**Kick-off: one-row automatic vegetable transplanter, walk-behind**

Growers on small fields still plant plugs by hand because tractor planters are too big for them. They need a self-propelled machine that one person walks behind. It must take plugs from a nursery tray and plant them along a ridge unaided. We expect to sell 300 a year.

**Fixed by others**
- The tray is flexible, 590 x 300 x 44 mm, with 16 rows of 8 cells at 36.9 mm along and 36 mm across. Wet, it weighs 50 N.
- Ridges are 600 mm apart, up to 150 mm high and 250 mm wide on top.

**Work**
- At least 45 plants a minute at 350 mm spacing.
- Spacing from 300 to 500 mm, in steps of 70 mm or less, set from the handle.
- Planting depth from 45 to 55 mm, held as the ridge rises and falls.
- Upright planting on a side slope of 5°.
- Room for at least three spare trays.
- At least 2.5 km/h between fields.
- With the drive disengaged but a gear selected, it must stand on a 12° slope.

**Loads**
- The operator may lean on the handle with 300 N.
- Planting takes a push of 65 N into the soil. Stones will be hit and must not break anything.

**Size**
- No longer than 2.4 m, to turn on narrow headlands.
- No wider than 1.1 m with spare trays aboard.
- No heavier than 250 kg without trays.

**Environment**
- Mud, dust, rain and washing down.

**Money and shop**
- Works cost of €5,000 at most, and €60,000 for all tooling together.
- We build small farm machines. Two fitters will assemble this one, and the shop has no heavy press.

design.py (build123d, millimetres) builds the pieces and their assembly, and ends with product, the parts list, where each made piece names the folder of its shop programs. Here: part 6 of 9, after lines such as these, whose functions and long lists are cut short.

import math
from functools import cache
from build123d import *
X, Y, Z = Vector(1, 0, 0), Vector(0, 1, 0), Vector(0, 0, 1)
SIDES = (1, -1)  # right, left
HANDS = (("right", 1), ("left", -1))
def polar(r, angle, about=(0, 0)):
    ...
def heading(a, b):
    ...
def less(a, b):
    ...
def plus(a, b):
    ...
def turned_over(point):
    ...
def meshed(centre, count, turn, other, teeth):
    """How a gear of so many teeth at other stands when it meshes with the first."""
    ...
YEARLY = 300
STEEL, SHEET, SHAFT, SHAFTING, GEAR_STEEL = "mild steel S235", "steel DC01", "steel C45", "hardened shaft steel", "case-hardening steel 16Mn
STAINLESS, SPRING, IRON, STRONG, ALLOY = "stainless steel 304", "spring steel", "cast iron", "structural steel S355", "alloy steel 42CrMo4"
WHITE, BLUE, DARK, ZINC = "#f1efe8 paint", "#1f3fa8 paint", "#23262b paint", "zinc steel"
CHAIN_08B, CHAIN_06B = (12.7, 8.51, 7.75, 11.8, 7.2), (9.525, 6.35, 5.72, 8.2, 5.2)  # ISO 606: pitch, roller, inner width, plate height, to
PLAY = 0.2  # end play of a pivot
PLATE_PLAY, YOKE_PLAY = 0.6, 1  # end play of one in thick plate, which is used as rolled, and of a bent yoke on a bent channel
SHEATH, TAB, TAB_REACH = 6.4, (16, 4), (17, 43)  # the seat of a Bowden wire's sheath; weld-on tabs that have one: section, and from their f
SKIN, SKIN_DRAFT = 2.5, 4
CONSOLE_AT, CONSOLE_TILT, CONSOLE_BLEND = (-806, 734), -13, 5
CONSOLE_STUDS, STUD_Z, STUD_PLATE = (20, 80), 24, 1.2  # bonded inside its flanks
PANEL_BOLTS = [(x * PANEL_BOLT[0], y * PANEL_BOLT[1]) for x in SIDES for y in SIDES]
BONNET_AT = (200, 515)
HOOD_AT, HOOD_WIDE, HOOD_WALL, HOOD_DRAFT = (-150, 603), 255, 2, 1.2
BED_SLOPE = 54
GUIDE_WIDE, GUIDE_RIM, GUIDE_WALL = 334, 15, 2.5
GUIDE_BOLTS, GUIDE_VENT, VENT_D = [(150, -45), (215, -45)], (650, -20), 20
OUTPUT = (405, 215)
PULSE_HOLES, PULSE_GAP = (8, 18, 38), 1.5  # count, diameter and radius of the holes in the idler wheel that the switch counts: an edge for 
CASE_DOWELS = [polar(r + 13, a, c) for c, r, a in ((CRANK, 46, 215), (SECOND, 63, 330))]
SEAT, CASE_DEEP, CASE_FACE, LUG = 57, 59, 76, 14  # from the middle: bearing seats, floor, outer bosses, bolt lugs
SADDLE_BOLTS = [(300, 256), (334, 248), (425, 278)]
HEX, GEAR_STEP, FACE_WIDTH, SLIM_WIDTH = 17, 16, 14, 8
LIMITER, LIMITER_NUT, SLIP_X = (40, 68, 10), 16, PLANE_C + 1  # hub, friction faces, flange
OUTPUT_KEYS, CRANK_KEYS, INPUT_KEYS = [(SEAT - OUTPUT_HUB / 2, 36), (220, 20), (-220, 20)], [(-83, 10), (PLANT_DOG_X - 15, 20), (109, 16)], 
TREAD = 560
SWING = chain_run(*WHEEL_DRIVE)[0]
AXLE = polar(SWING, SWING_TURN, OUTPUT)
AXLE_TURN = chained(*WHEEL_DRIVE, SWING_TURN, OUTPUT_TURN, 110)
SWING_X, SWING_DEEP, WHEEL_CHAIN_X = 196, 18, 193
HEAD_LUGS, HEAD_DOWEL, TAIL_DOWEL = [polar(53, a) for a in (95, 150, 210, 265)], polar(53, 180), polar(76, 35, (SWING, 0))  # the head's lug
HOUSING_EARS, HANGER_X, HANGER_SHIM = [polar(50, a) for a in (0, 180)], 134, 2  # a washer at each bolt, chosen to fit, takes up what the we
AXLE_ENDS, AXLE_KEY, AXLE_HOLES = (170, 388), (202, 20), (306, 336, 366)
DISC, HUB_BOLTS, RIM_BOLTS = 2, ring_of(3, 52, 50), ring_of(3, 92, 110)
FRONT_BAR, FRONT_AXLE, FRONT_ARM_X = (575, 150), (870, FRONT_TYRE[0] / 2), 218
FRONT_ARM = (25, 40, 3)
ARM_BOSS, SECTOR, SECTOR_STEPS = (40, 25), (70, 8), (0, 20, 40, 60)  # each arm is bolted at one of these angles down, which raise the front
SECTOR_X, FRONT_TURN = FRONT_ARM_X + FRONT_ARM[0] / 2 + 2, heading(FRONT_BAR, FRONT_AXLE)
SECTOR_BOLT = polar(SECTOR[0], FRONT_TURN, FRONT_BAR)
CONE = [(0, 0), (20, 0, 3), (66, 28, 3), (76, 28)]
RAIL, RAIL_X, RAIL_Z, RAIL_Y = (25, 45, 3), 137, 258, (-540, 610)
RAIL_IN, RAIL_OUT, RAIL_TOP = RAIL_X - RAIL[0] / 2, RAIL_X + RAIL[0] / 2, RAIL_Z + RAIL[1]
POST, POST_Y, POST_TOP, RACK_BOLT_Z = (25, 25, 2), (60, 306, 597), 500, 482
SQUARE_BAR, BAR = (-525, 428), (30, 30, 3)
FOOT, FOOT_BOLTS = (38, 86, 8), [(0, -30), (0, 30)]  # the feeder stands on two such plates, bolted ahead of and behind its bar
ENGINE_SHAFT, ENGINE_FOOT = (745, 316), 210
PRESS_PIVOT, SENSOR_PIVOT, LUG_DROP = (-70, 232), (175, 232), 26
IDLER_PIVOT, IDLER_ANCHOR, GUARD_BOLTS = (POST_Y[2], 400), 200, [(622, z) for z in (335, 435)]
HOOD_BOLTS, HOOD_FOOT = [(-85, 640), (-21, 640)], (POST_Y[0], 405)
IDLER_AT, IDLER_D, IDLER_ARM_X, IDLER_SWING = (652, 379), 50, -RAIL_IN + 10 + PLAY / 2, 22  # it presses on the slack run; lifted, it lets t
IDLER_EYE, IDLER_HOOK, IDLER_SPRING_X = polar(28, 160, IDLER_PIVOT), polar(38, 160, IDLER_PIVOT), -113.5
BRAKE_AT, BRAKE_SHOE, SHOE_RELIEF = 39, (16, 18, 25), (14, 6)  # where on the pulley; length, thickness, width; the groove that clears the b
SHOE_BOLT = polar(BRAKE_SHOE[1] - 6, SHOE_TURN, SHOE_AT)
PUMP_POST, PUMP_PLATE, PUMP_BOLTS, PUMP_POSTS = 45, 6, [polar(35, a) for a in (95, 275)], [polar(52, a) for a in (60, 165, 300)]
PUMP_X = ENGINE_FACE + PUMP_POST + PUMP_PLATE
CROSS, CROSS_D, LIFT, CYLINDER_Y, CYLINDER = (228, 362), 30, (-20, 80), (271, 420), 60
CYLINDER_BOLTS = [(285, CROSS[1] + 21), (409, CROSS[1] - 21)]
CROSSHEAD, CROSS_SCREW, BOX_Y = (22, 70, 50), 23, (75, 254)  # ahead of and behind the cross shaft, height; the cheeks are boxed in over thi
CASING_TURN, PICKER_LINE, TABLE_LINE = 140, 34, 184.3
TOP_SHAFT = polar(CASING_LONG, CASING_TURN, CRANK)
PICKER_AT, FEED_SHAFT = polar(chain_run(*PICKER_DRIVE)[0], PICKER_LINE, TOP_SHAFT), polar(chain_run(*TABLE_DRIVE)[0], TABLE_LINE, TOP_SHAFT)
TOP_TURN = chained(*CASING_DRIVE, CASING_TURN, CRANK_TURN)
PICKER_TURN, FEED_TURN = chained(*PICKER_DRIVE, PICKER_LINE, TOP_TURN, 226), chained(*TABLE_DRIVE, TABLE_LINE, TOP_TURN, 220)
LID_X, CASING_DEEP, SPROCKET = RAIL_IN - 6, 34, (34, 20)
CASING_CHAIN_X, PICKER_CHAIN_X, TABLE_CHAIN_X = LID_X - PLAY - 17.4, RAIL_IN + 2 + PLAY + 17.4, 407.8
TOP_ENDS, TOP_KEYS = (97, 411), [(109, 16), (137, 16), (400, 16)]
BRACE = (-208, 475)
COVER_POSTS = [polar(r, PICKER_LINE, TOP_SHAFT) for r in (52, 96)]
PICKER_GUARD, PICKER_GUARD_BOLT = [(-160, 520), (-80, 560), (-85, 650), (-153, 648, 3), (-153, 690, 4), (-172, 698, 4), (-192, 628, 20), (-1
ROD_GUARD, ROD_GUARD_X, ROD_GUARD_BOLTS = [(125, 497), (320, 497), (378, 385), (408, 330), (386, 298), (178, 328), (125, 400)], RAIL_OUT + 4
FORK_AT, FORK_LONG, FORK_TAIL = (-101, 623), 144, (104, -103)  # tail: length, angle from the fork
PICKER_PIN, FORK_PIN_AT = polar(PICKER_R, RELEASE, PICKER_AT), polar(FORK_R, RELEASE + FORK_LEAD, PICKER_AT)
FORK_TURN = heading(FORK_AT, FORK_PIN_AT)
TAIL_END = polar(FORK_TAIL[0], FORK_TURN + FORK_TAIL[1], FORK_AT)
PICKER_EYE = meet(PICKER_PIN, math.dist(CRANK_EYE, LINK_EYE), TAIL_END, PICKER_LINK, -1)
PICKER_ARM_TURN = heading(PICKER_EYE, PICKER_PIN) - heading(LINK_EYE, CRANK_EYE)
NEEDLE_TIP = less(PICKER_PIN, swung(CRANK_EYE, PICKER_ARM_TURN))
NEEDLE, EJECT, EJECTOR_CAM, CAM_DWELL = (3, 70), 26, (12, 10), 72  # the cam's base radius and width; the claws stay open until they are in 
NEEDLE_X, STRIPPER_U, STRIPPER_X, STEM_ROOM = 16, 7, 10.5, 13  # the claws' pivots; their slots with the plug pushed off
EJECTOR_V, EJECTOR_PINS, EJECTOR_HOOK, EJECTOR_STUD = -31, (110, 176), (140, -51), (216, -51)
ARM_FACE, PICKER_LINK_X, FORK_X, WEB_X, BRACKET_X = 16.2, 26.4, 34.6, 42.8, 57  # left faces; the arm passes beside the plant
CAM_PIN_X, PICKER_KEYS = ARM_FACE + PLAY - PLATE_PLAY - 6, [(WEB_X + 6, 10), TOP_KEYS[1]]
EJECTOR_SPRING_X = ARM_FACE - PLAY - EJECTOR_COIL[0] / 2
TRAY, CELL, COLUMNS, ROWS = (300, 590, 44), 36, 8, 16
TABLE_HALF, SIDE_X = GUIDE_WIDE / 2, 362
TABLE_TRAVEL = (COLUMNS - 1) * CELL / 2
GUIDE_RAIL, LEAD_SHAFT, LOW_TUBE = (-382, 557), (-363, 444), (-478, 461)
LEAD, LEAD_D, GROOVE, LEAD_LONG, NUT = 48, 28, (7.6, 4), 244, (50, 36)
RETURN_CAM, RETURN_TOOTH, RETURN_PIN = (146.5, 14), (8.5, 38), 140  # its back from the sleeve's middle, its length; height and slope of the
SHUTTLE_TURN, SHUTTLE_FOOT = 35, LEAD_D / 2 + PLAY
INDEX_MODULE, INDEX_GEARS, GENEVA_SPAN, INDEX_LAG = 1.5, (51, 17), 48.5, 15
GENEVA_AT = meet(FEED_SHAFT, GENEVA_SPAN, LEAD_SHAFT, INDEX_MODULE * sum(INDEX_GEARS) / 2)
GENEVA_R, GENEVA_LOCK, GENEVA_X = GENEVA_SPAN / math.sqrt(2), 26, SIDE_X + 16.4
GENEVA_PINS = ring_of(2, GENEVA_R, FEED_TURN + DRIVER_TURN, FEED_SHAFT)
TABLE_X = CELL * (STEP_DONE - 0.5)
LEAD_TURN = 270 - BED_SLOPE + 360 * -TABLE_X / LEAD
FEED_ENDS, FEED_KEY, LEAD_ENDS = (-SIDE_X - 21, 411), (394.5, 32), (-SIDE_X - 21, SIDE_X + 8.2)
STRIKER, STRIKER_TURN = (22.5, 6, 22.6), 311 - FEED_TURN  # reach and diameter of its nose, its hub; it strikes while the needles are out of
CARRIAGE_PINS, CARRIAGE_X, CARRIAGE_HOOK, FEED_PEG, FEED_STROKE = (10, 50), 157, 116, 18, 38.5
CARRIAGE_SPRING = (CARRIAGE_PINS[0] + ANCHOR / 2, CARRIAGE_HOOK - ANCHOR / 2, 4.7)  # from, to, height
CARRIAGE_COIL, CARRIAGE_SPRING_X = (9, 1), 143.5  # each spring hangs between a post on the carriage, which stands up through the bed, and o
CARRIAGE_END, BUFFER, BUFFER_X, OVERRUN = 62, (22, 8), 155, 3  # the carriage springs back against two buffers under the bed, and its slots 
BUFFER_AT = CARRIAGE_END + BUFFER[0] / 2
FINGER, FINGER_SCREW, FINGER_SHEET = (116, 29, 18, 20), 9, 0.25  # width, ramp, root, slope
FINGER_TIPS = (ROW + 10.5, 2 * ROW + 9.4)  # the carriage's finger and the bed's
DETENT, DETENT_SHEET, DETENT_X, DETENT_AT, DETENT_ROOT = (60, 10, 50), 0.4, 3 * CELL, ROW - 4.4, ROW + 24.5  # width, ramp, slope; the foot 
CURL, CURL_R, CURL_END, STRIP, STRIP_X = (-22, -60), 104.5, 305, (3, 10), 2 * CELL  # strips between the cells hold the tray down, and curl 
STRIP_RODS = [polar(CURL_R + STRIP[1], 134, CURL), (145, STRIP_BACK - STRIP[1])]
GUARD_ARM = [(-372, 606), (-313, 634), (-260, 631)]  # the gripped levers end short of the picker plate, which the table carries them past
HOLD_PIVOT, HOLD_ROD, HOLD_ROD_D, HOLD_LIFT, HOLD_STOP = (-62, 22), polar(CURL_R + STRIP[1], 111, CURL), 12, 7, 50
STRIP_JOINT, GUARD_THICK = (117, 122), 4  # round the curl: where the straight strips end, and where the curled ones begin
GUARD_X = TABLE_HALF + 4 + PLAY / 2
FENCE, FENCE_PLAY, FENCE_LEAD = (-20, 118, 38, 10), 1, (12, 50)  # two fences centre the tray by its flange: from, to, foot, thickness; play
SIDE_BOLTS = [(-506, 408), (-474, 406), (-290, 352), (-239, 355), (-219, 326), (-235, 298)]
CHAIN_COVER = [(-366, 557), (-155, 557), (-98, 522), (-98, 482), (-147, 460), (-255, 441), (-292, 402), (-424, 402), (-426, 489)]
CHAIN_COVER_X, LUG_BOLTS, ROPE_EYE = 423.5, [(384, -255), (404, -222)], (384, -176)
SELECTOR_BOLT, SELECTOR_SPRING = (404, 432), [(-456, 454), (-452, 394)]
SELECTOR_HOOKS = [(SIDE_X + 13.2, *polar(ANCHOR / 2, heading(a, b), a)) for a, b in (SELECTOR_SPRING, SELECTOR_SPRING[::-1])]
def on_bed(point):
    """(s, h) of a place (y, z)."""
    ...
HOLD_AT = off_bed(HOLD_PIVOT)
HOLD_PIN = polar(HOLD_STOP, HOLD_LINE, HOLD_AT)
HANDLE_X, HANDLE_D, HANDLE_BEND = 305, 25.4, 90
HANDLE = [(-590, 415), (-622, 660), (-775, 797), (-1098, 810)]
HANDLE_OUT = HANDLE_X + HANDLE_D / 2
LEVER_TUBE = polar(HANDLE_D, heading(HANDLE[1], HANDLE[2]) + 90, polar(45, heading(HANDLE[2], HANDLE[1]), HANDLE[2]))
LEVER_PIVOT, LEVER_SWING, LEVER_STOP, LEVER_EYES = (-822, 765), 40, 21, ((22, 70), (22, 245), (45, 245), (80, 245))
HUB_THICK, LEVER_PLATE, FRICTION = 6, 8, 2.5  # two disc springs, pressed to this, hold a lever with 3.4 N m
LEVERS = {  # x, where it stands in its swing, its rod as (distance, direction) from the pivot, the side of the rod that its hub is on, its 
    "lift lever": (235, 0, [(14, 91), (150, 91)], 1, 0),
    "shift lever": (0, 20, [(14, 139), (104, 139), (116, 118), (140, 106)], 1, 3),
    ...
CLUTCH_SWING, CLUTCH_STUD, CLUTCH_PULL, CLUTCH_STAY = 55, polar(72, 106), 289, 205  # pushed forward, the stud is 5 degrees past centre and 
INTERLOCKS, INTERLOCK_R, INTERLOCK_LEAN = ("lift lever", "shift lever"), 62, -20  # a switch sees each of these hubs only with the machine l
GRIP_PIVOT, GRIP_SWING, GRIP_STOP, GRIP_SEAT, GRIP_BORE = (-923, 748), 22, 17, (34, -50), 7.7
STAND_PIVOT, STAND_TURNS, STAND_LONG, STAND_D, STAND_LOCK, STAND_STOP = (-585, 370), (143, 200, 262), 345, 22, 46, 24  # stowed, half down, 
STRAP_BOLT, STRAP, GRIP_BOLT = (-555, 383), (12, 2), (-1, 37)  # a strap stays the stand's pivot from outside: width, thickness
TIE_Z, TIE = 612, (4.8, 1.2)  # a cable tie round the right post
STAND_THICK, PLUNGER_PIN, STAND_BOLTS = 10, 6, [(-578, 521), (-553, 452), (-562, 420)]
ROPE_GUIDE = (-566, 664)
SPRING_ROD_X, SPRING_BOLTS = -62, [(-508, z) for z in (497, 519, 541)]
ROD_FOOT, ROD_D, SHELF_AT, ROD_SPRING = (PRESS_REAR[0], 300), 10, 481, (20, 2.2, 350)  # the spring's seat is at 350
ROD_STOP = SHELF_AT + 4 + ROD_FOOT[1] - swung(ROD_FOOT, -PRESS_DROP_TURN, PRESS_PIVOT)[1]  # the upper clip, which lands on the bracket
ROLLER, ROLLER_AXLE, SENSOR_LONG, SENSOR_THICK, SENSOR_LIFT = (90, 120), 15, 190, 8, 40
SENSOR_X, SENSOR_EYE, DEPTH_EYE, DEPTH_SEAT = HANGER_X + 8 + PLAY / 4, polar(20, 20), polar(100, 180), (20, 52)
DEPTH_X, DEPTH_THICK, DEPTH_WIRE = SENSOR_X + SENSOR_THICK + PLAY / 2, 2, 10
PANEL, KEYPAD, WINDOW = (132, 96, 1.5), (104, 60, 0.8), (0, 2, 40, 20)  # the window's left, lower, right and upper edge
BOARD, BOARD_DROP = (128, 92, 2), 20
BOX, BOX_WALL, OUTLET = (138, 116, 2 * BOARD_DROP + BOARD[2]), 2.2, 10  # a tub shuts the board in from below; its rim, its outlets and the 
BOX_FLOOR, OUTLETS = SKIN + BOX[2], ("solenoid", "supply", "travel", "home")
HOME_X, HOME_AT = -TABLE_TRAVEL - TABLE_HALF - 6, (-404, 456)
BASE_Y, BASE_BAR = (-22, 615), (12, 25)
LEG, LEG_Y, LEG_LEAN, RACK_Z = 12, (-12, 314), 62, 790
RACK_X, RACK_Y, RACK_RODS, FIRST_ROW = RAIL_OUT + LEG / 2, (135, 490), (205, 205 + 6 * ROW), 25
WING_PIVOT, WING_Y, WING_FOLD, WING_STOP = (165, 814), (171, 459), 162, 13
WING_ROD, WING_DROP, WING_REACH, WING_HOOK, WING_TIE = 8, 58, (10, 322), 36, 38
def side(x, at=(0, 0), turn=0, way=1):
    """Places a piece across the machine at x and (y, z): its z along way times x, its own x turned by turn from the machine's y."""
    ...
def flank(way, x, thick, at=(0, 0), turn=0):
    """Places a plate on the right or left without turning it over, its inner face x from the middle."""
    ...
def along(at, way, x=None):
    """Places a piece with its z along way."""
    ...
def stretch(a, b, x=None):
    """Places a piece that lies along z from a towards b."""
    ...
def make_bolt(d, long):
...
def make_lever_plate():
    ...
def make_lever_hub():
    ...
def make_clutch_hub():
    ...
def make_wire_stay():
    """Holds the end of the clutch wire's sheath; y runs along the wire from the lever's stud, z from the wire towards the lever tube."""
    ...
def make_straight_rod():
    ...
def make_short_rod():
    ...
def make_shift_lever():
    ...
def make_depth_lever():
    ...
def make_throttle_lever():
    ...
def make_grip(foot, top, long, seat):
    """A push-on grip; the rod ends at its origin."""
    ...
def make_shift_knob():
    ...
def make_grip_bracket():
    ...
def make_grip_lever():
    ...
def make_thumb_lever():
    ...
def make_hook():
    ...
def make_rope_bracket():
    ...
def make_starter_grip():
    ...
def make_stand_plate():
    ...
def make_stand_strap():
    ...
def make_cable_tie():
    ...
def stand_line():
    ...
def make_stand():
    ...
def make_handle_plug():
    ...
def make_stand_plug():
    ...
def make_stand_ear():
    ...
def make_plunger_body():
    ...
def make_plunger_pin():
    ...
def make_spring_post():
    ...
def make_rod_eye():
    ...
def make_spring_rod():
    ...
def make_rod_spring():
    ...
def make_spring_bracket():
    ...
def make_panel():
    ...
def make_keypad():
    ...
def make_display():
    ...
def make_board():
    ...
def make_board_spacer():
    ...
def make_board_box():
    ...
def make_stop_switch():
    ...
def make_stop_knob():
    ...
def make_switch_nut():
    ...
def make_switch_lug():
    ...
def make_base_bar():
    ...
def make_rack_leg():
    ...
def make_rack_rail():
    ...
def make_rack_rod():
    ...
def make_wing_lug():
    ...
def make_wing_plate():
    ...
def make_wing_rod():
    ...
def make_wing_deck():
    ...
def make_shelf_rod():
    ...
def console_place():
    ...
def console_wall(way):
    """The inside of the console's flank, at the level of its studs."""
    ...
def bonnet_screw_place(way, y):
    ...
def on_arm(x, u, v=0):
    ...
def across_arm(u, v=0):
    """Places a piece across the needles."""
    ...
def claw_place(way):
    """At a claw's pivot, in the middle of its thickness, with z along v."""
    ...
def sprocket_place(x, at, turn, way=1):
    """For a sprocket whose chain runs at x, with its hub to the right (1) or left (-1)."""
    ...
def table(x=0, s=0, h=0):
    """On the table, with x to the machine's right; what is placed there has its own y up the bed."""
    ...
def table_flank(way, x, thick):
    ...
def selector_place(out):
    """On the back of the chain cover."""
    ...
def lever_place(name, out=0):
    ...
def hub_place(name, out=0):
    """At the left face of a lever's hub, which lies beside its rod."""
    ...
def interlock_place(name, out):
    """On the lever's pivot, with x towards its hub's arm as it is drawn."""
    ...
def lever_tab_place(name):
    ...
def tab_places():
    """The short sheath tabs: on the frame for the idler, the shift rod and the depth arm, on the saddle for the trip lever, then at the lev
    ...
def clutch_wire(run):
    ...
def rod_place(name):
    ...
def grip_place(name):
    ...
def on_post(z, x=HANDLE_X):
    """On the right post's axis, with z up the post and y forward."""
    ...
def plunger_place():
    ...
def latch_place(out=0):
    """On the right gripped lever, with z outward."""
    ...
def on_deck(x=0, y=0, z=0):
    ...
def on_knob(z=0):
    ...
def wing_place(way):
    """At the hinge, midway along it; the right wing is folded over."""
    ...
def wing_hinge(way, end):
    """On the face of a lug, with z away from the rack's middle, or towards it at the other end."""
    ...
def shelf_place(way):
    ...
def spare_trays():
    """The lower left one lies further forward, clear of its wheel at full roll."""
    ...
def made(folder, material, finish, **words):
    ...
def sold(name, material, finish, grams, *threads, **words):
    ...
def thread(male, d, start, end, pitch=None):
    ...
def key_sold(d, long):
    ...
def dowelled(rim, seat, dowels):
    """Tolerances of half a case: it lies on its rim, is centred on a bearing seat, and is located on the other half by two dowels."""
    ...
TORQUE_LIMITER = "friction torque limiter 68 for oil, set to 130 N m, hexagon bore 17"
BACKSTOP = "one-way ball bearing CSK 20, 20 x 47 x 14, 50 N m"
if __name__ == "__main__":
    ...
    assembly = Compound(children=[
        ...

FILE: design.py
        *[side(TOP_KEYS[1][0], p, t) * make_key(15, 16) for p, t in ((TOP_SHAFT, TOP_TURN), (PICKER_AT, PICKER_TURN))],  # Shaft key
        *[sprocket_place(PICKER_CHAIN_X, p, t, -1) * make_sprocket(CHAIN_06B, 15, 15, *SPROCKET) for p, t in ((TOP_SHAFT, TOP_TURN), (PICKER_AT, PICKER_TURN))],  # Sprocket
        *[sprocket_place(PICKER_CHAIN_X, p, t, -1) * set_screw_place(15, 13) * make_set_screw(5, 8) for p, t in ((TOP_SHAFT, TOP_TURN), (PICKER_AT, PICKER_TURN))],  # Set screw
        side(PICKER_CHAIN_X, TOP_SHAFT, PICKER_LINE) * make_picker_chain(),  # Picker chain-1
        side(FORK_X, FORK_AT, FORK_TURN) * make_picker_fork(),  # Picker fork-1
        side(FORK_X + 8, FORK_AT) * make_pivot(10, 20),  # Fork pivot-1
        side(PICKER_LINK_X, PICKER_EYE, heading(PICKER_EYE, TAIL_END)) * make_picker_link(),  # Picker link-1
        side(PICKER_LINK_X + 8, TAIL_END) * make_pivot(10, 8, 6, play=PLATE_PLAY),  # Tail pivot-1
        side(ARM_FACE, NEEDLE_TIP, PICKER_ARM_TURN) * make_picker_arm(),  # Picker arm-1
        across_arm(NEEDLE[1]) * make_needle_block(),  # Needle block-1
        side(ARM_FACE - PLAY - 3, NEEDLE_TIP, PICKER_ARM_TURN) * make_ejector(),  # Ejector-1
        across_arm(STRIPPER_U) * make_stripper(),  # Stripper-1
        *[along(on_arm(ARM_FACE, u, EJECTOR_V), -X) * make_pivot(8, 3, 6) for u in EJECTOR_PINS],  # Ejector guide
        *[claw_place(s) * Pos(0, 0, -NEEDLE[0] / 2) * make_needle() for s in SIDES],  # Needle
        *[claw_place(s) * Pos(0, 0, -NEEDLE[0] / 2 - PLAY / 2) * make_pivot(8, NEEDLE[0], 6) for s in SIDES],  # Ejector guide
        side(ARM_FACE + 1, PICKER_PIN) * make_bush(12, 8),  # Link bush-2
        side(ARM_FACE + 1, PICKER_EYE) * make_bush(10, 8),  # Fork bush-3
        side(FORK_X, TAIL_END) * make_bush(10, 8),  # Fork bush-4
        along(on_arm(ARM_FACE, *EJECTOR_STUD), -X) * make_anchor(),  # Spring anchor-1
        Pos(EJECTOR_SPRING_X, 0, 0) * across_arm(*EJECTOR_HOOK) * make_ejector_spring(),  # Ejector spring-1
        side(PICKER_LINK_X, PICKER_EYE, 0, -1) * make_pivot(10, 10, 6, play=PLATE_PLAY),  # Needle arm pivot-1
        side(CAM_PIN_X - 4, PICKER_PIN, PICKER_ARM_TURN + 90) * make_ejector_cam(),  # Ejector cam-1

        side(CAM_PIN_X, PICKER_PIN, PICKER_ARM_TURN + 90) * Rot(0, 90, 0) * make_spring_pin(4, 20),  # Cross pin-1
        *[side(RAIL_IN, p) * make_standoff(35) for p in COVER_POSTS],  # Cover post
        side(RAIL_IN + 35, TOP_SHAFT) * make_picker_cover(),  # Picker cover-1
        *[side(RAIL_IN + 36.5, p) * make_bolt(6, 12) for p in COVER_POSTS],  # Cover bolt
        side(RAIL_IN + 36.5, PICKER_AT) * make_hole_plug(24),  # Hole plug-2
        side(RAIL_IN + 39, TOP_SHAFT) * make_shaft_sleeve(),  # Shaft sleeve-1
        side(-SIDE_X, SQUARE_BAR) * make_square_bar(),  # Square bar-1
        *[Pos(s * RAIL_X, SQUARE_BAR[0], SQUARE_BAR[1] - BAR[1] / 2 - FOOT[2]) * make_upright_cap() for s in SIDES],  # Upright cap
        side(-SIDE_X, LOW_TUBE) * make_low_tube(),  # Low tube-1
        side(HOME_X - 22, LOW_TUBE) * make_switch_lug(),  # Switch lug-1
        Pos() * make_handle(),  # Handle-1
        *[flank(s, HANDLE_OUT, STAND_THICK, SQUARE_BAR) * make_handle_bracket() for s in SIDES],  # Handle bracket
        side(0, LEVER_TUBE, CONSOLE_TILT) * make_lever_tube(),  # Lever tube-1
        *[hub_place(name, -FRICTION - LEVER_PLATE) * make_lever_plate() for name in LEVERS],  # Lever plate
        along(clutch_wire(0), (0, *polar(1, CLUTCH_PULL + 90)), X) * make_wire_stay(),  # Wire stay-1
        *[place * make_sheath_tab() for place in tab_places()],  # Sheath tab
        lever_tab_place("shift lever") * make_long_sheath_tab(),  # Long sheath tab-2
        along((-HANGER_X, IDLER_HOOK[0] - TAB[1] / 2, IDLER_ANCHOR), Y, Z) * make_sheath_tab(),  # Sheath tab-11
        *[interlock_place(name, -FRICTION - LEVER_PLATE - 6) * Pos(INTERLOCK_R, 0, 0) * Rot(0, 0, INTERLOCK_LEAN - heading(LOW_TUBE, HOME_AT)) * Pos(*less(LOW_TUBE, HOME_AT)) * make_switch_lug() for name in INTERLOCKS],  # Switch lug
        *[console_place() * console_wall(s) * Pos(s * sum(CONSOLE_STUDS) / 2, 0, -STUD_PLATE - 2 - 2 * s) * Rot(0, 90 - 90 * s, 0) * make_console_tab() for s in SIDES],  # Console tab
        *[flank(s, HANDLE_OUT, 8, GRIP_PIVOT) * make_grip_bracket() for s in SIDES],  # Grip bracket
        on_post(520) * Pos(0, -HANDLE_D / 2 - 4, 0) * Plane.YZ.location * make_hook(),  # Hook-1
        on_post(ROPE_GUIDE[1] - 4) * Pos(32, HANDLE_D / 2 + 4, 0) * Plane.XZ.location * make_rope_bracket(),  # Rope bracket-1
        side(SPRING_ROD_X + 11, SPRING_BOLTS[0]) * make_spring_post(),  # Spring post-1
        *[flank(s, SIDE_X, 6, SQUARE_BAR) * make_side_plate() for s in SIDES],  # Side plate
        side(RAIL_IN, BRACE) * make_brace(),  # Brace-1
        Pos(*LUG_BOLTS[0], CHAIN_COVER[0][1] - 6.5) * make_cover_lug(),  # Cover lug-1
        *[side(s * SIDE_X, p, 0, s) * make_bush(15, 6, 2, 0.01) for s, p in ((1, TOP_SHAFT), (1, FEED_SHAFT), (-1, FEED_SHAFT), (1, LEAD_SHAFT), (-1, LEAD_SHAFT))],  # Side bush
        table(0, 0, -3) * make_bed(),  # Bed-1
        table(0, *on_bed(LEAD_SHAFT)) * Pos(0, 0, -NUT[0] / 2 - 6) * make_nut_bar(),  # Nut bar-1
        *[table(TABLE_HALF, *p) * Plane.YZ.location * make_strip_rod() for p in STRIP_RODS],  # Strip rod
        *[table_flank(s, STRIP_X - STRIP[0] / 2, STRIP[0]) * make_tray_strip() for s in SIDES],  # Tray strip
        *[table_flank(s, TABLE_HALF, 4) * make_table_side() for s in SIDES],  # Table side
        *[side(TABLE_X + s * TABLE_HALF, GUIDE_RAIL, 0, s) * make_rail_boss() for s in SIDES],  # Rail boss
        *[table(s * TABLE_HALF, 0, FENCE[2] + FENCE[3] * (s < 0)) * Rot(0, 90 - 90 * s, 0) * make_tray_fence() for s in SIDES],  # Tray fence
        *[Pos(TABLE_X, 0, 0) * flank(s, GUARD_X, GUARD_THICK, GUARD_ARM[0]) * make_leaf_guard() for s in SIDES],  # Leaf guard
        table(GUARD_X + GUARD_THICK, *HOLD_ROD) * Plane.YZ.location * make_hold_rod(),  # Hold rod-1
        *[table_flank(s, STRIP_X - STRIP[0] / 2, STRIP[0]) * make_hold_strip() for s in SIDES],  # Hold strip
        *[side(TABLE_X + s * (TABLE_HALF + 4), HOLD_AT, 0, s) * make_pivot(10, GUARD_THICK, 6) for s in SIDES],  # Guard pivot
        latch_place() * make_thin_nut(12, 18),  # Latch nut-1
        *[side(TABLE_X + s * (TABLE_HALF + 2), GUIDE_RAIL, 0, s) * make_bush(20, 20) for s in SIDES],  # Rail bush
        *[along((TABLE_X + s * (GUARD_X + GUARD_THICK / 2), *GUARD_ARM[2]), (0, *less(*GUARD_ARM[:0:-1])), X) * make_guard_grip() for s in SIDES],  # Guard grip
        table(0, FINGER_TIPS[1] + finger_run(), -3 - FINGER_SHEET) * make_feed_finger(),  # Feed finger-1
        *[table(s * CELL, FINGER_TIPS[1] + finger_run() + FINGER_SCREW, -3 - FINGER_SHEET) * Rot(180, 0, 0) * make_pan_screw(3, 4) for s in SIDES],  # Finger screw
        table(0, 0, -9.1) * make_carriage(),  # Carriage-1
        table(0, FINGER_TIPS[0] + finger_run(), -3.1) * make_feed_finger(),  # Feed finger-2
        *[table(s * CELL, FINGER_TIPS[0] + finger_run() + FINGER_SCREW, FINGER_SHEET - 3.1) * make_pan_screw(3, 4) for s in SIDES],  # Finger screw
        table(0, FEED_PEG, -3.2) * Rot(180, 0, 0) * make_dowel(12, 20),  # Feed peg-1
        *[table(s * CARRIAGE_X, y, -3.1) * make_pivot(8, 3, 6) for s in SIDES for y in CARRIAGE_PINS],  # Carriage guide
        *[table(s * CARRIAGE_SPRING_X, CARRIAGE_HOOK) * make_anchor() for s in SIDES],  # Spring anchor
        *[table(s * CARRIAGE_SPRING_X, *CARRIAGE_SPRING[::2]) * Rot(-90, 0, 0) * make_carriage_spring() for s in SIDES],  # Carriage spring
        *[table(s * DETENT_X, 0, -3 - DETENT_SHEET) * make_tray_detent() for s in SIDES],  # Tray detent
        *[table(0, 0, -3 - DETENT_SHEET) * Pos(*p) * Rot(180, 0, 0) * make_pan_screw(3, 4) for s in SIDES for p in detent_screws(s * DETENT_X)],  # Finger screw
        side(-TABLE_X - LEAD_LONG / 2, LEAD_SHAFT, LEAD_TURN) * make_lead_sleeve(),  # Lead sleeve-1
        side(0, LEAD_SHAFT, 270 - BED_SLOPE) * make_lead_nut(),  # Lead nut-1
        side(0, LEAD_SHAFT, 270 - BED_SLOPE) * Rot(0, 90, 0) * Rot(0, 0, SHUTTLE_TURN) * make_shuttle(),  # Shuttle-1
        *[table(-TABLE_X, *on_bed(LEAD_SHAFT)) * Pos(0, s * 18, -NUT[0] / 2 - 6) * Rot(180, 0, 0) * make_bolt(6, 12) for s in SIDES],  # Cover bolt
        side(0, GUIDE_RAIL) * make_guide_rail(),  # Guide rail-1
        *[side(s * SIDE_X, GUIDE_RAIL, 0, -s) * make_rail_sleeve() for s in SIDES],  # Rail sleeve
        *[side(s * SIDE_X, GUIDE_RAIL, 0, -s) * set_screw_place(20, 12, 6) * make_set_screw(5, 6) for s in SIDES],  # Short set screw
        *[side(s * (SIDE_X + 6), GUIDE_RAIL, 0, s) * make_bolt(8, 16) for s in SIDES],  # End bolt
        *[side(-TABLE_X + s * RETURN_CAM[0], LEAD_SHAFT, LEAD_TURN, -s) * make_return_cam() for s in SIDES],  # Return cam
        *[side(s * NUT[1] / 2, LEAD_SHAFT, 0, s) * make_bellows() for s in SIDES],  # Bellows
        side(0, LEAD_SHAFT, LEAD_TURN) * make_lead_shaft(),  # Lead shaft-1
        *[side(-TABLE_X + x, LEAD_SHAFT, LEAD_TURN) * Rot(90, 0, 0) * make_spring_pin(4, 20) for x in (LEAD, RETURN_PIN, -RETURN_PIN)],  # Cross pin
        *[side(s * TABLE_TRAVEL - 6, FEED_SHAFT, FEED_TURN + STRIKER_TURN) * make_striker() for s in SIDES],  # Striker
        side(0, FEED_SHAFT, FEED_TURN) * make_feed_shaft(),  # Feed shaft-1
        *[side(s * TABLE_TRAVEL, FEED_SHAFT, FEED_TURN + STRIKER_TURN) * Rot(0, 90, 0) * make_spring_pin(4, 20) for s in SIDES],  # Cross pin
        *[side(-SIDE_X - 8.2, p, 0, -1) * make_collar(15) for p in (FEED_SHAFT, LEAD_SHAFT)],  # Collar
        *[side(-SIDE_X - 8.2, p, 0, -1) * set_screw_place(15, 6) * make_set_screw(5, 8) for p in (FEED_SHAFT, LEAD_SHAFT)],  # Set screw
        side(LEAD_ENDS[1], LEAD_SHAFT, LEAD_TURN) * make_index_pinion(),  # Index pinion-1
        side(LEAD_ENDS[1] + 13, LEAD_SHAFT, LEAD_TURN) * Rot(90, 0, 0) * make_spring_pin(4, 16),  # Pinion pin-1
        side(SIDE_X + 6.1, GENEVA_AT, meshed(LEAD_SHAFT, INDEX_GEARS[1], LEAD_TURN, GENEVA_AT, INDEX_GEARS[0])) * make_index_gear(),  # Index gear-1
        side(GENEVA_X - 0.3, GENEVA_AT, heading(GENEVA_AT, GENEVA_PINS[0]) - 45) * make_geneva_wheel(),  # Geneva wheel-1
        side(SIDE_X + 6, GENEVA_AT) * make_pivot(10, 16, 6),  # Geneva pivot-1
        side(GENEVA_X - 8, FEED_SHAFT) * make_driver_spacer(),  # Driver spacer-1
        side(FEED_KEY[0], FEED_SHAFT, FEED_TURN) * make_key(15, FEED_KEY[1]),  # Feed key-1
        side(GENEVA_X, FEED_SHAFT, FEED_TURN) * make_locking_disc(),  # Locking disc-1
        side(GENEVA_X + 6, FEED_SHAFT, FEED_TURN) * make_geneva_crank(),  # Geneva crank-1
        *[side(GENEVA_X, p) * make_dowel(6, 12) for p in GENEVA_PINS],  # Geneva pin
        *[Pos(s * RAIL_X, SQUARE_BAR[0] + y, SQUARE_BAR[1] - BAR[1] / 2 - 2 * FOOT[2]) * Rot(180, 0, 0) * make_bolt(8, 30) for s in SIDES for _, y in FOOT_BOLTS],  # Bar bolt
        side(LID_X, BRACE, 0, -1) * make_bolt(8, 16),  # End bolt-5
        side(TOP_KEYS[2][0], TOP_SHAFT, TOP_TURN) * make_key(15, 16),  # Shaft key-5
        sprocket_place(TABLE_CHAIN_X, TOP_SHAFT, TOP_TURN, -1) * make_sprocket(CHAIN_06B, 15, 15, *SPROCKET),  # Sprocket-4
        sprocket_place(TABLE_CHAIN_X, FEED_SHAFT, FEED_TURN, -1) * make_sprocket(CHAIN_06B, 30, 15, *SPROCKET),  # Feed sprocket-1
        *[sprocket_place(TABLE_CHAIN_X, p, t, -1) * set_screw_place(15, 13) * make_set_screw(5, 8) for p, t in ((TOP_SHAFT, TOP_TURN), (FEED_SHAFT, FEED_TURN))],  # Set screw
        Pos(CROSS_SCREW, CROSS[0], CROSS[1] + CROSS_D / 2 + 8) * make_set_screw(5, 8),  # Set screw-14
        side(TABLE_CHAIN_X, TOP_SHAFT, TABLE_LINE) * make_table_chain(),  # Table chain-1
        side(CHAIN_COVER_X, TOP_SHAFT) * make_chain_cover(),  # Chain cover-1
        selector_place(0) * make_selector_tab(),  # Selector tab-1
        selector_place(2) * make_selector_plate(),  # Selector plate-1
        selector_place(4) * make_bolt(6, 16),  # Lid bolt-11
        selector_place(-1.5) * Rot(180, 0, 0) * make_lock_nut(6),  # Small nut-5
        *[Pos(*p, CHAIN_COVER[0][1] + 3) * make_bolt(6, 12) for p in LUG_BOLTS],  # Cover bolt
        Pos(*ROPE_EYE, CHAIN_COVER[0][1] + 3) * make_rope_eye(),  # Rope eye-1
        side(CHAIN_COVER_X + 1.5, TOP_SHAFT) * make_hole_plug(24),  # Hole plug-3
        *[side(SIDE_X + 6, p) * make_anchor(12) for p in SELECTOR_SPRING],  # Long anchor
        stretch(*SELECTOR_HOOKS) * make_selector_spring(),  # Selector spring-1
        side(HOME_X, HOME_AT, 0, -1) * make_proximity_switch(),  # Proximity switch-2
        side(HOME_X - 22, HOME_AT, 0, -1) * make_thin_nut(12, 18),  # Switch lock nut-2
        *[interlock_place(name, -PULSE_GAP) * Pos(INTERLOCK_R, 0, 0) * Rot(180, 0, 0) * make_proximity_switch() for name in INTERLOCKS],  # Proximity switch
        *[interlock_place(name, -FRICTION - LEVER_PLATE - 6) * Pos(INTERLOCK_R, 0, 0) * Rot(180, 0, 0) * make_thin_nut(12, 18) for name in INTERLOCKS],  # Switch lock nut
        side(SPRING_ROD_X - 5, ROD_FOOT) * make_rod_eye(),  # Rod eye-1
        Pos(SPRING_ROD_X, ROD_FOOT[0], ROD_FOOT[1] + 18) * make_spring_rod(),  # Spring rod-1
        Pos(SPRING_ROD_X, ROD_FOOT[0], ROD_SPRING[2] - 3) * Rot(180, 0, 180) * make_r_clip(10),  # Rod clip-1
        Pos(SPRING_ROD_X, ROD_FOOT[0], ROD_SPRING[2] - 2) * make_washer(10),  # Seat washer-1
        *[flank(s, HANGER_X + 6 - HANGER_SHIM, HANGER_SHIM, plus(OUTPUT, p)) * make_washer(10) for s in SIDES for p in HOUSING_EARS],  # Seat washer
        Pos(SPRING_ROD_X, ROD_FOOT[0], ROD_SPRING[2]) * make_rod_spring(),  # Rod spring-1
        side(SPRING_ROD_X - 5.1, ROD_FOOT) * make_pivot(10, 10, play=PLATE_PLAY),  # Eye pivot-1
        side(HANGER_X + 8, SENSOR_PIVOT) * make_pivot(10, SENSOR_THICK + DEPTH_THICK, play=PLATE_PLAY),  # Eye pivot-2
        side(SPRING_ROD_X + 17, SPRING_BOLTS[0]) * make_spring_bracket(),  # Spring bracket-1
        *[side(SPRING_ROD_X + 20, p) * make_bolt(6, 10) for p in SPRING_BOLTS],  # Short bolt
        side(RAIL_IN, PICKER_GUARD_BOLT) * make_bolt(6, 10),  # Short bolt-8
        Pos(SPRING_ROD_X, ROD_FOOT[0], ROD_STOP) * make_r_clip(10),  # Rod clip-2
        *[hub_place(name, -FRICTION - LEVER_PLATE) * Pos(LEVER_STOP, 0, 0) * make_stop_pin(16) for name in LEVERS],  # Long stop pin
        *[hub_place(name, FRICTION / 2 * (way - 1)) * Rot(90 + 90 * way, 0, 0) * make_disc_spring(FRICTION / 2 - 1.1) for way in (-1, 1) for name in LEVERS],  # Disc spring
        *[hub_place(name) * Rot(0, 0, LEVERS[name][1]) * make_lever_hub() for name in list(LEVERS)[:-1]],  # Lever hub
        hub_place("clutch lever") * make_clutch_hub(),  # Clutch hub-1
        *[rod_place(name) * make_straight_rod() for name in ("lift lever", "clutch lever")],  # Straight rod
        lever_place("shift lever") * make_shift_lever(),  # Shift lever-1
        lever_place("depth lever") * make_depth_lever(),  # Depth lever-1
        rod_place("planting lever") * make_short_rod(),  # Short rod-1
        lever_place("throttle lever") * make_throttle_lever(),  # Throttle lever-1
        *[hub_place(name, -FRICTION) * make_pivot(10, FRICTION + HUB_THICK - PLAY) for name in LEVERS],  # Hub pivot
        hub_place("clutch lever", HUB_THICK) * Pos(*CLUTCH_STUD) * make_pivot(8, 12, 6),  # Wire stud-1
        side(SENSOR_X + SENSOR_THICK, plus(SENSOR_PIVOT, SENSOR_EYE)) * make_pivot(8, 12, 6),  # Wire stud-2
        *[side(s * (HANDLE_OUT + 8), plus(GRIP_PIVOT, (GRIP_STOP, 0)), 0, -s) * make_stop_pin(14) for s in SIDES],  # Stop pin
        *[flank(s, HANDLE_OUT - 6.1, 6, GRIP_PIVOT) * make_grip_lever() for s in SIDES],  # Grip lever
        *[side(s * HANDLE_OUT, GRIP_PIVOT, 0, -s) * make_pivot(10, 6, play=PLATE_PLAY) for s in SIDES],  # Lever pivot
        on_post(ROPE_GUIDE[1] - 4) * Pos(32, HANDLE_D / 2, 0) * Plane.XZ.location * make_starter_grip(),  # Starter grip-1
        *[along((s * HANDLE_X, *HANDLE[0]), (0, *less(HANDLE[1], HANDLE[0]))) * make_handle_plug() for s in SIDES],  # Handle plug
        side(0, STAND_PIVOT, STAND_TURNS[0]) * make_stand(),  # Stand-1
        *[flank(s, HANDLE_OUT, STAND_THICK, STAND_PIVOT, STAND_TURNS[0]) * make_stand_ear() for s in SIDES],  # Stand ear
        *[side(0, STAND_PIVOT, STAND_TURNS[0]) * along(stand_line()[k], X) * make_stand_plug() for k in (0, -1)],  # Stand plug
        *[side(s * (HANDLE_OUT + 1), polar(STAND_STOP, STAND_TURNS[0], STAND_PIVOT), 0, s) * make_stop_pin(14) for s in SIDES],  # Stop pin
        plunger_place() * make_plunger_body(),  # Plunger body-1
        plunger_place() * make_plunger_pin(),  # Plunger pin-1
        latch_place(STAND_THICK - GUARD_THICK) * make_plunger_body(),  # Plunger body-2
        latch_place(STAND_THICK - GUARD_THICK) * make_plunger_pin(),  # Plunger pin-2
        *[flank(s, HANDLE_OUT + STAND_THICK, 5, STAND_PIVOT) * make_stand_plate() for s in SIDES],  # Stand plate
        *[flank(s, HANDLE_OUT + STAND_THICK + 5, STRAP[1], STAND_PIVOT) * make_stand_strap() for s in SIDES],  # Stand strap
        on_post(TIE_Z) * make_cable_tie(),  # Cable tie-1
        *[side(s * (HANDLE_OUT + STAND_THICK + 5), p, 0, s) * make_bolt(8, 16) for s in SIDES for p in STAND_BOLTS],  # Stand bolt
        *[side(s * (HANDLE_OUT + STAND_THICK), STAND_PIVOT, 0, s) * make_pivot(12, 5 + STRAP[1], play=PLATE_PLAY) for s in SIDES],  # Stand pivot
        *[side(s * (HANDLE_OUT + STAND_THICK + 5 + STRAP[1]), STRAP_BOLT, 0, s) * make_bolt(6, 10) for s in SIDES],  # Short bolt
        *[side(s * (HANDLE_OUT + 8), plus(GRIP_PIVOT, GRIP_BOLT), 0, s) * make_bolt(6, 10) for s in SIDES],  # Short bolt
        *[side(s * (SIDE_X + 6), p, 0, s) * make_bolt(6, 10) for s in SIDES for p in SIDE_BOLTS],  # Short bolt
        console_place() * make_console(),  # Console-1
        *[console_place() * console_wall(s) * Pos(s * y, 0, 0) * make_console_stud() for s in SIDES for y in CONSOLE_STUDS],  # Console stud
        on_deck() * make_panel(),  # Panel-1
        on_deck(0, 0, PANEL[2]) * make_keypad(),  # Keypad-1
        on_deck() * make_display(),  # Display-1
        *[on_deck(*p, PANEL[2]) * make_pan_screw(4, 55) for p in PANEL_BOLTS],  # Panel screw
        *[on_deck(*p, -SKIN - BOARD_DROP) * make_board_spacer() for p in PANEL_BOLTS],  # Board spacer
        on_deck(0, 0, -SKIN - BOARD_DROP) * Rot(0, 180, 0) * make_board(),  # Board-1
        *[on_deck(*p, -BOX_FLOOR) * make_board_spacer() for p in PANEL_BOLTS],  # Board spacer
        on_deck(0, 0, -SKIN) * Rot(180, 0, 0) * make_board_box(),  # Board box-1
        *[on_deck(*p, -BOX_FLOOR - BOX_WALL) * Rot(180, 0, 0) * make_nut(4) for p in PANEL_BOLTS],  # Board nut
        on_knob() * make_stop_switch(),  # Stop switch-1
        on_knob() * make_stop_knob(),  # Stop knob-1
        on_knob(-SKIN - 5) * make_switch_nut(),  # Switch nut-1
        along((HANDLE_X, *polar(119, heading(*HANDLE[2:]), HANDLE[2])), (0, *less(HANDLE[3], HANDLE[2])), X) * make_thumb_lever(),  # Thumb lever-1
        *[console_place() * console_wall(s) * Pos(s * y, 0, -STUD_PLATE - 4) * Rot(180, 0, 0) * make_lock_nut(5) for s in SIDES for y in CONSOLE_STUDS],  # Console nut
        grip_place("lift lever") * make_grip(18, 22, 76, 40),  # Green grip-1
        grip_place("clutch lever") * make_grip(16, 25, 77, 40),  # Red grip-1
        grip_place("shift lever") * make_shift_knob(),  # Shift knob-1
        grip_place("depth lever") * make_grip(18, 22, 64, 30),  # Black grip-1
        grip_place("planting lever") * make_grip(13, 16, 32, 16),  # Yellow grip-1
        grip_place("throttle lever") * make_grip(19, 15, 60, 30),  # Orange grip-1
        table() * make_return_wire(),  # Return wire-1
        *[table_flank(s, TABLE_HALF + 4, 3) * make_wire_tab() for s in SIDES],  # Wire tab
        table() * make_tray_guide(),  # Tray guide-1
        *[table(s * GUIDE_WIDE / 2, *GUIDE_VENT) * Rot(0, -90 * s, 0) * make_vent_plug() for s in SIDES],  # Vent plug
        *[table(s * TABLE_HALF, *p) * Rot(0, 90 * s, 0) * make_guide_sleeve() for s in SIDES for p in GUIDE_BOLTS],  # Guide sleeve
        *[table(s * (TABLE_HALF + 7), *p) * Rot(0, -90 * s, 0) * make_bolt(6, 35) for s in SIDES for p in GUIDE_BOLTS],  # Tie bolt
        side(IDLER_ARM_X + 8 + BRAKE_SHOE[2], SHOE_BOLT) * make_bolt(6, 35),  # Tie bolt-7
        *[table(s * (TABLE_HALF - GUIDE_RIM), *p) * Rot(0, 90 * s, 0) * make_wide_washer(6) for s in SIDES for p in GUIDE_BOLTS],  # Guide washer
        *[table(s * (TABLE_HALF - GUIDE_RIM - 1.5), *p) * Rot(0, 90 * s, 0) * make_lock_nut(6) for s in SIDES for p in GUIDE_BOLTS],  # Small nut
        *[side(s * TREAD / 2, AXLE, AXLE_TURN, s) * make_rear_hub() for s in SIDES],  # Rear hub
        *[side(s * (TREAD / 2 - DISC - 8), AXLE, AXLE_TURN, s) * make_hub_flange() for s in SIDES],  # Hub flange
        *[side(s * TREAD / 2, AXLE, AXLE_TURN, s * way) * make_rear_dish() for s in SIDES for way in (-1, 1)],  # Rear dish
        *[side(s * TREAD / 2, AXLE, AXLE_TURN) * make_rear_tyre() for s in SIDES],  # Rear tyre
        *[side(s * (TREAD / 2 + DISC), AXLE, AXLE_TURN, s) * Pos(*p) * make_bolt(8, 16) for s in SIDES for p in HUB_BOLTS],  # End bolt
        *[side(s * (TREAD / 2 + DISC), AXLE, AXLE_TURN, s) * Pos(*p) * make_bolt(6, 12) for s in SIDES for p in RIM_BOLTS],  # Rim bolt
        *[side(s * (TREAD / 2 - DISC), AXLE, AXLE_TURN, s) * Pos(*p) * Rot(180, 0, 0) * make_lock_nut(6) for s in SIDES for p in RIM_BOLTS],  # Small nut
        *[side(s * AXLE_HOLES[0], AXLE, AXLE_TURN, s) * Rot(0, 90, 0) * Pos(0, 0, 19) * make_bolt(8, 50) for s in SIDES],  # Cross bolt
        *[side(s * AXLE_HOLES[0], AXLE, AXLE_TURN, s) * Rot(0, -90, 0) * Pos(0, 0, 19) * make_lock_nut(8) for s in SIDES],  # Cross nut

        side(0, FRONT_BAR, 90) * make_front_bar(),  # Front bar-1
        *[side(s * (HANGER_X + 18), FRONT_BAR, 90) * Pos(19, 0, 0) * Rot(0, 90, 0) * make_bolt(8, 50) for s in SIDES],  # Cross bolt
        *[side(s * (HANGER_X + 18), FRONT_BAR, 90) * Pos(-19, 0, 0) * Rot(0, -90, 0) * make_lock_nut(8) for s in SIDES],  # Cross nut
        *[side(s * (SECTOR_X - ARM_BOSS[0]), FRONT_BAR, 90, s) * make_arm_boss() for s in SIDES],  # Arm boss
        *[along((s * FRONT_ARM_X, *FRONT_BAR), (0, *less(FRONT_AXLE, FRONT_BAR)), X) * make_front_arm() for s in SIDES],  # Front arm
        *[side(s * (FRONT_ARM_X - 16), FRONT_AXLE, 0, s) * make_front_stub() for s in SIDES],  # Front stub
        *[side(s * (SECTOR_X - 2), SECTOR_BOLT, 0, -s) * make_post_sleeve() for s in SIDES],  # Post sleeve
        *[side(s * SECTOR_X, FRONT_BAR, 90, s) * make_arm_boss() for s in SIDES],  # Arm boss
        *[flank(s, SECTOR_X, SECTOR[1], FRONT_BAR, FRONT_TURN) * make_sector() for s in SIDES],  # Sector
        *[side(s * (SECTOR_X + ARM_BOSS[1]), FRONT_BAR, 90) * Pos(19, 0, 0) * Rot(0, 90, 0) * make_bolt(8, 50) for s in SIDES],  # Cross bolt
        *[side(s * (SECTOR_X + ARM_BOSS[1]), FRONT_BAR, 90) * Pos(-19, 0, 0) * Rot(0, -90, 0) * make_lock_nut(8) for s in SIDES],  # Cross nut
        *[side(s * TREAD / 2, FRONT_AXLE) * make_front_hub() for s in SIDES],  # Front hub
        *[side(s * TREAD / 2, FRONT_AXLE, 0, way) * make_front_dish() for s in SIDES for way in SIDES],  # Front dish
        *[side(s * TREAD / 2 + way * (CONE[-1][1] + 2 * DISC), FRONT_AXLE, 0, -way) * make_hub_cone() for s in SIDES for way in SIDES],  # Hub cone
        *[side(s * TREAD / 2, FRONT_AXLE, 0, -s) * make_front_tyre() for s in SIDES],  # Front tyre
        *[side(s * TREAD / 2 + way * (CONE[-1][1] + DISC), FRONT_AXLE, 0, -way) * make_outer_ring(6002) for s in SIDES for way in SIDES],  # Front race
        *[side(s * TREAD / 2 + way * (CONE[-1][1] + DISC), FRONT_AXLE, 0, -way) * make_inner_ring(6002) for s in SIDES for way in SIDES],  # Front ring
        *[side(s * (TREAD / 2 + CONE[-1][1] + DISC), FRONT_AXLE, 0, s) * make_wide_washer(8) for s in SIDES],  # Large washer
        *[side(s * (SECTOR_X - 2), SECTOR_BOLT, 0, s) * make_wide_washer(8) for s in SIDES],  # Large washer
        side(HANGER_X + 6, SENSOR_PIVOT) * make_wide_washer(8),  # Large washer-15
        *[side(s * (TREAD / 2 + CONE[-1][1] + DISC + 2), FRONT_AXLE, 0, s) * make_bolt(8, 16) for s in SIDES],  # End bolt
        Pos(0, *BONNET_AT) * make_bonnet(),  # Bonnet-1
        *[bonnet_screw_place(s, y) * make_pan_screw(5, 8) for s in SIDES for y in POST_Y[1:]],  # Cover screw
        Pos(0, *HOOD_AT) * make_hood(),  # Hood-1
        *[along((s * (RAIL_IN + HOOD_WALL + PLAY), *p), (s, 0, math.tan(math.radians(HOOD_DRAFT)))) * make_hood_washer() for s in SIDES for p in HOOD_BOLTS],  # Hood washer
        *[side(s * (RAIL_IN + HOOD_WALL + PLAY + 2), p, 0, s) * make_bolt(6, 12) for s in SIDES for p in HOOD_BOLTS],  # Cover bolt
        *[along((s * RACK_X, BASE_Y[0], RACK_BOLT_Z), Y, X) * make_base_bar() for s in SIDES],  # Base bar
        *[side(RAIL_OUT + BASE_BAR[0], (y, RACK_BOLT_Z)) * make_standoff(35) for y in ROD_GUARD_BOLTS],  # Cover post
        side(ROD_GUARD_X, ROD_GUARD[0]) * make_rod_guard(),  # Rod guard-1
        *[side(ROD_GUARD_X + 1.5, (y, RACK_BOLT_Z)) * make_bolt(6, 12) for y in ROD_GUARD_BOLTS],  # Cover bolt
        *[along((s * (RACK_X + LEG), y, RACK_BOLT_Z), (0, *polar(1, LEG_LEAN))) * make_rack_leg() for s in SIDES for y in LEG_Y],  # Rack leg
        *[along((s * RACK_X, RACK_Y[0], RACK_Z), Y) * make_rack_rail() for s in SIDES],  # Rack rail
        *[side(-RAIL_OUT, (y, RACK_Z)) * make_rack_rod() for y in RACK_RODS],  # Rack rod
        *[wing_hinge(s, end) * Pos(0, 0, -6) * make_wing_lug() for s in SIDES for end in SIDES],  # Wing lug
        *[shelf_place(s) * make_shelf_rod() for s in SIDES],  # Shelf rod
        *[side(s * (RAIL_OUT + BASE_BAR[0]), (y, RACK_BOLT_Z), 0, s) * make_bolt(8, 50) for s in SIDES for y in POST_Y[::2]],  # Cross bolt
        *[side(s * (SECTOR_X + SECTOR[1]), SECTOR_BOLT, 0, s) * make_bolt(8, 50) for s in SIDES],  # Cross bolt
        *[side(s * RAIL_IN, (y, RACK_BOLT_Z), 0, -s) * make_lock_nut(8) for s in SIDES for y in POST_Y[::2]],  # Cross nut
        *[Pos(s * RAIL_X, SQUARE_BAR[0] + y, SQUARE_BAR[1] - BAR[1] / 2) * make_lock_nut(8) for s in SIDES for _, y in FOOT_BOLTS],  # Cross nut
        *[side(s * (FRONT_ARM_X - FRONT_ARM[0] / 2), SECTOR_BOLT, 0, -s) * make_lock_nut(8) for s in SIDES],  # Cross nut
        *[wing_hinge(s, end) * Pos(WING_STOP, 0, -6.5) * make_stop_pin(10) for s in SIDES for end in SIDES],  # Wing stop
        *[wing_place(s) * Pos(0, 0, -WING_DROP) * make_wing_rod() for s in SIDES],  # Wing rod
        *[wing_place(s) * Pos(0, 0, WING_ROD / 2 - WING_DROP) * make_wing_deck() for s in SIDES],  # Wing deck
        *[wing_place(s) * Pos(WING_TIE, RAIL_OUT, -WING_DROP - (WING_ROD + LEG) / 2) * Rot(90, 0, 0) * make_rack_rod() for s in SIDES],  # Rack rod
        *[wing_hinge(s, end) * Pos(0, 0, 0.1) * Rot(0, 0, WING_FOLD * (s > 0)) * make_wing_plate() for s in SIDES for end in SIDES],  # Wing plate
        *[wing_hinge(s, end) * make_pivot(8, 3, 6) for s in SIDES for end in SIDES],  # Wing pivot
        table() * make_tray(),  # Tray-1
        table(0, 0, TRAY[2]) * make_seedlings(5),  # Last seedlings-1
        *[side(TABLE_X + s * TABLE_HALF, HOLD_PIN, 0, s) * make_stop_pin(14) for s in SIDES],  # Stop pin
        *[side(s * CYLINDER / 2, p, 0, s) * make_wide_washer(8) for s in SIDES for p in CYLINDER_BOLTS],  # Large washer
        *[side(CASE_FACE, p) * make_wide_washer(8) for p in SADDLE_BOLTS],  # Large washer
        *[side(-PUMP_X, plus(ENGINE_SHAFT, p), 0, -1) * make_bolt(6, 16) for p in PUMP_POSTS],  # Lid bolt
        *[table(s * CARRIAGE_SPRING_X, CARRIAGE_PINS[0], -3.1) * make_anchor(12) for s in SIDES],  # Long anchor
        *[table(s * BUFFER_X, BUFFER_AT, -3 - BUFFER[1]) * make_feed_buffer() for s in SIDES],  # Feed buffer
        *[table(s * BUFFER_X, BUFFER_AT) * make_bolt(6, 10) for s in SIDES],  # Short bolt
        *[place * make_tray() for place in spare_trays()],  # Tray
        *[place * Pos(0, 0, TRAY[2]) * make_seedlings(0) for place in spare_trays()[:3]],  # Seedlings
    ])

    product = {
        "name": "Automatic vegetable transplanter",
        "yearly": YEARLY,
        "rolls": {"along": list(Y), "wheels": [[f"{name}{end} wheel", f"{tyre} tyre-{k}"] for end, tyre in (("", "Rear"), (" front", "Front")) for k, (name, s) in enumerate(HANDS, 1)], "driven_by": "right wheel"},
        "digs": ["Jaw-1", "Jaw-2"],
        "carries": [{"on": [copy], "newtons": 50} for copy in ("Shelf rod-1", "Shelf rod-2", "Wing deck-2", "Rack rod-1")],  # a wet tray on each
        "spec": {
            "grams": 210000,
            "volts": 12,
            "loads": [{"on": "Handle-1", "newtons": 300, "way": list(-Z), "at": [0, *HANDLE[3]]}, {"on": "Jaw-1", "newtons": 65, "way": list(Z)}],
        },
        "tolerances": {
            **{f"Gearbox {name}": dowelled(plus(in_case(CASE_DOWELS, s)[0], (5, 0)), (0, 0, SEAT + 6), in_case(CASE_DOWELS, s)) for name, s in HANDS},
            "Swing case": dowelled(plus(HEAD_DOWEL, (5, 0)), (0, 0, 20), [HEAD_DOWEL, turned_over(TAIL_DOWEL)]),
            "Swing cover": dowelled(plus(HEAD_DOWEL, (5, 0)), (SWING, 0, SWING_DEEP + 6), [HEAD_DOWEL, TAIL_DOWEL]),
        },
        "pieces": {
            "Gearbox left": made("gearbox_left", IRON, BLUE),
            "Layshaft race": {"bought": "BEARING 6202"},
            "Layshaft ring": {"bought": "BEARING 6202"},
            "Shaft race": {"bought": "BEARING 6004"},
            "Shaft ring": {"bought": "BEARING 6004"},
            "Backstop race": sold(BACKSTOP, "hardened steel", "steel", 70),
            "Backstop ring": sold(BACKSTOP, "hardened steel", "steel", 40),
            "Gearbox dowel": {"bought": "ISO2338 6x16"},
            "Shim": sold("shim ring DIN 988 15 x 21 x 1", "steel", "steel", 1.3),
            "Layshaft": made("layshaft", SHAFT, "steel"),
            "Input shaft": made("input_shaft", SHAFT, "steel"),
            "Output shaft": made("output_shaft", SHAFTING, ZINC),
            "Crank shaft": made("crank_shaft", SHAFTING, ZINC),
            "Output spacer": made("output_spacer", STEEL, "steel"),
            "Output key": key_sold(20, OUTPUT_KEYS[0][1]),
            "Road wheel": made("road_wheel", GEAR_STEEL, "steel"),
            "Long spacer": made("long_spacer", STEEL, "steel"),
            "Limiter hub": sold(f"{TORQUE_LIMITER}: hub with its lining", "steel", "steel", 480, thread(True, LIMITER[0], (0, 0, 0), (0, 0, -GEAR_STEP - 1), 1.5)),
            "Slip wheel": made("slip_wheel", GEAR_STEEL, "steel"),
            "Limiter nut": sold(f"{TORQUE_LIMITER}: locked nut with disc springs and lining", "steel", "steel", 210, thread(False, LIMITER[0], (0, 0, 0), (0, 0, LIMITER_NUT), 1.5)),
            "Short spacer": made("short_spacer", STEEL, "steel"),
            "Sliding pinion": made("sliding_pinion", GEAR_STEEL, "steel"),
            "Road pinion": made("road_pinion", GEAR_STEEL, "steel"),
            "Shift fork": made("shift_fork", STEEL, "steel"),
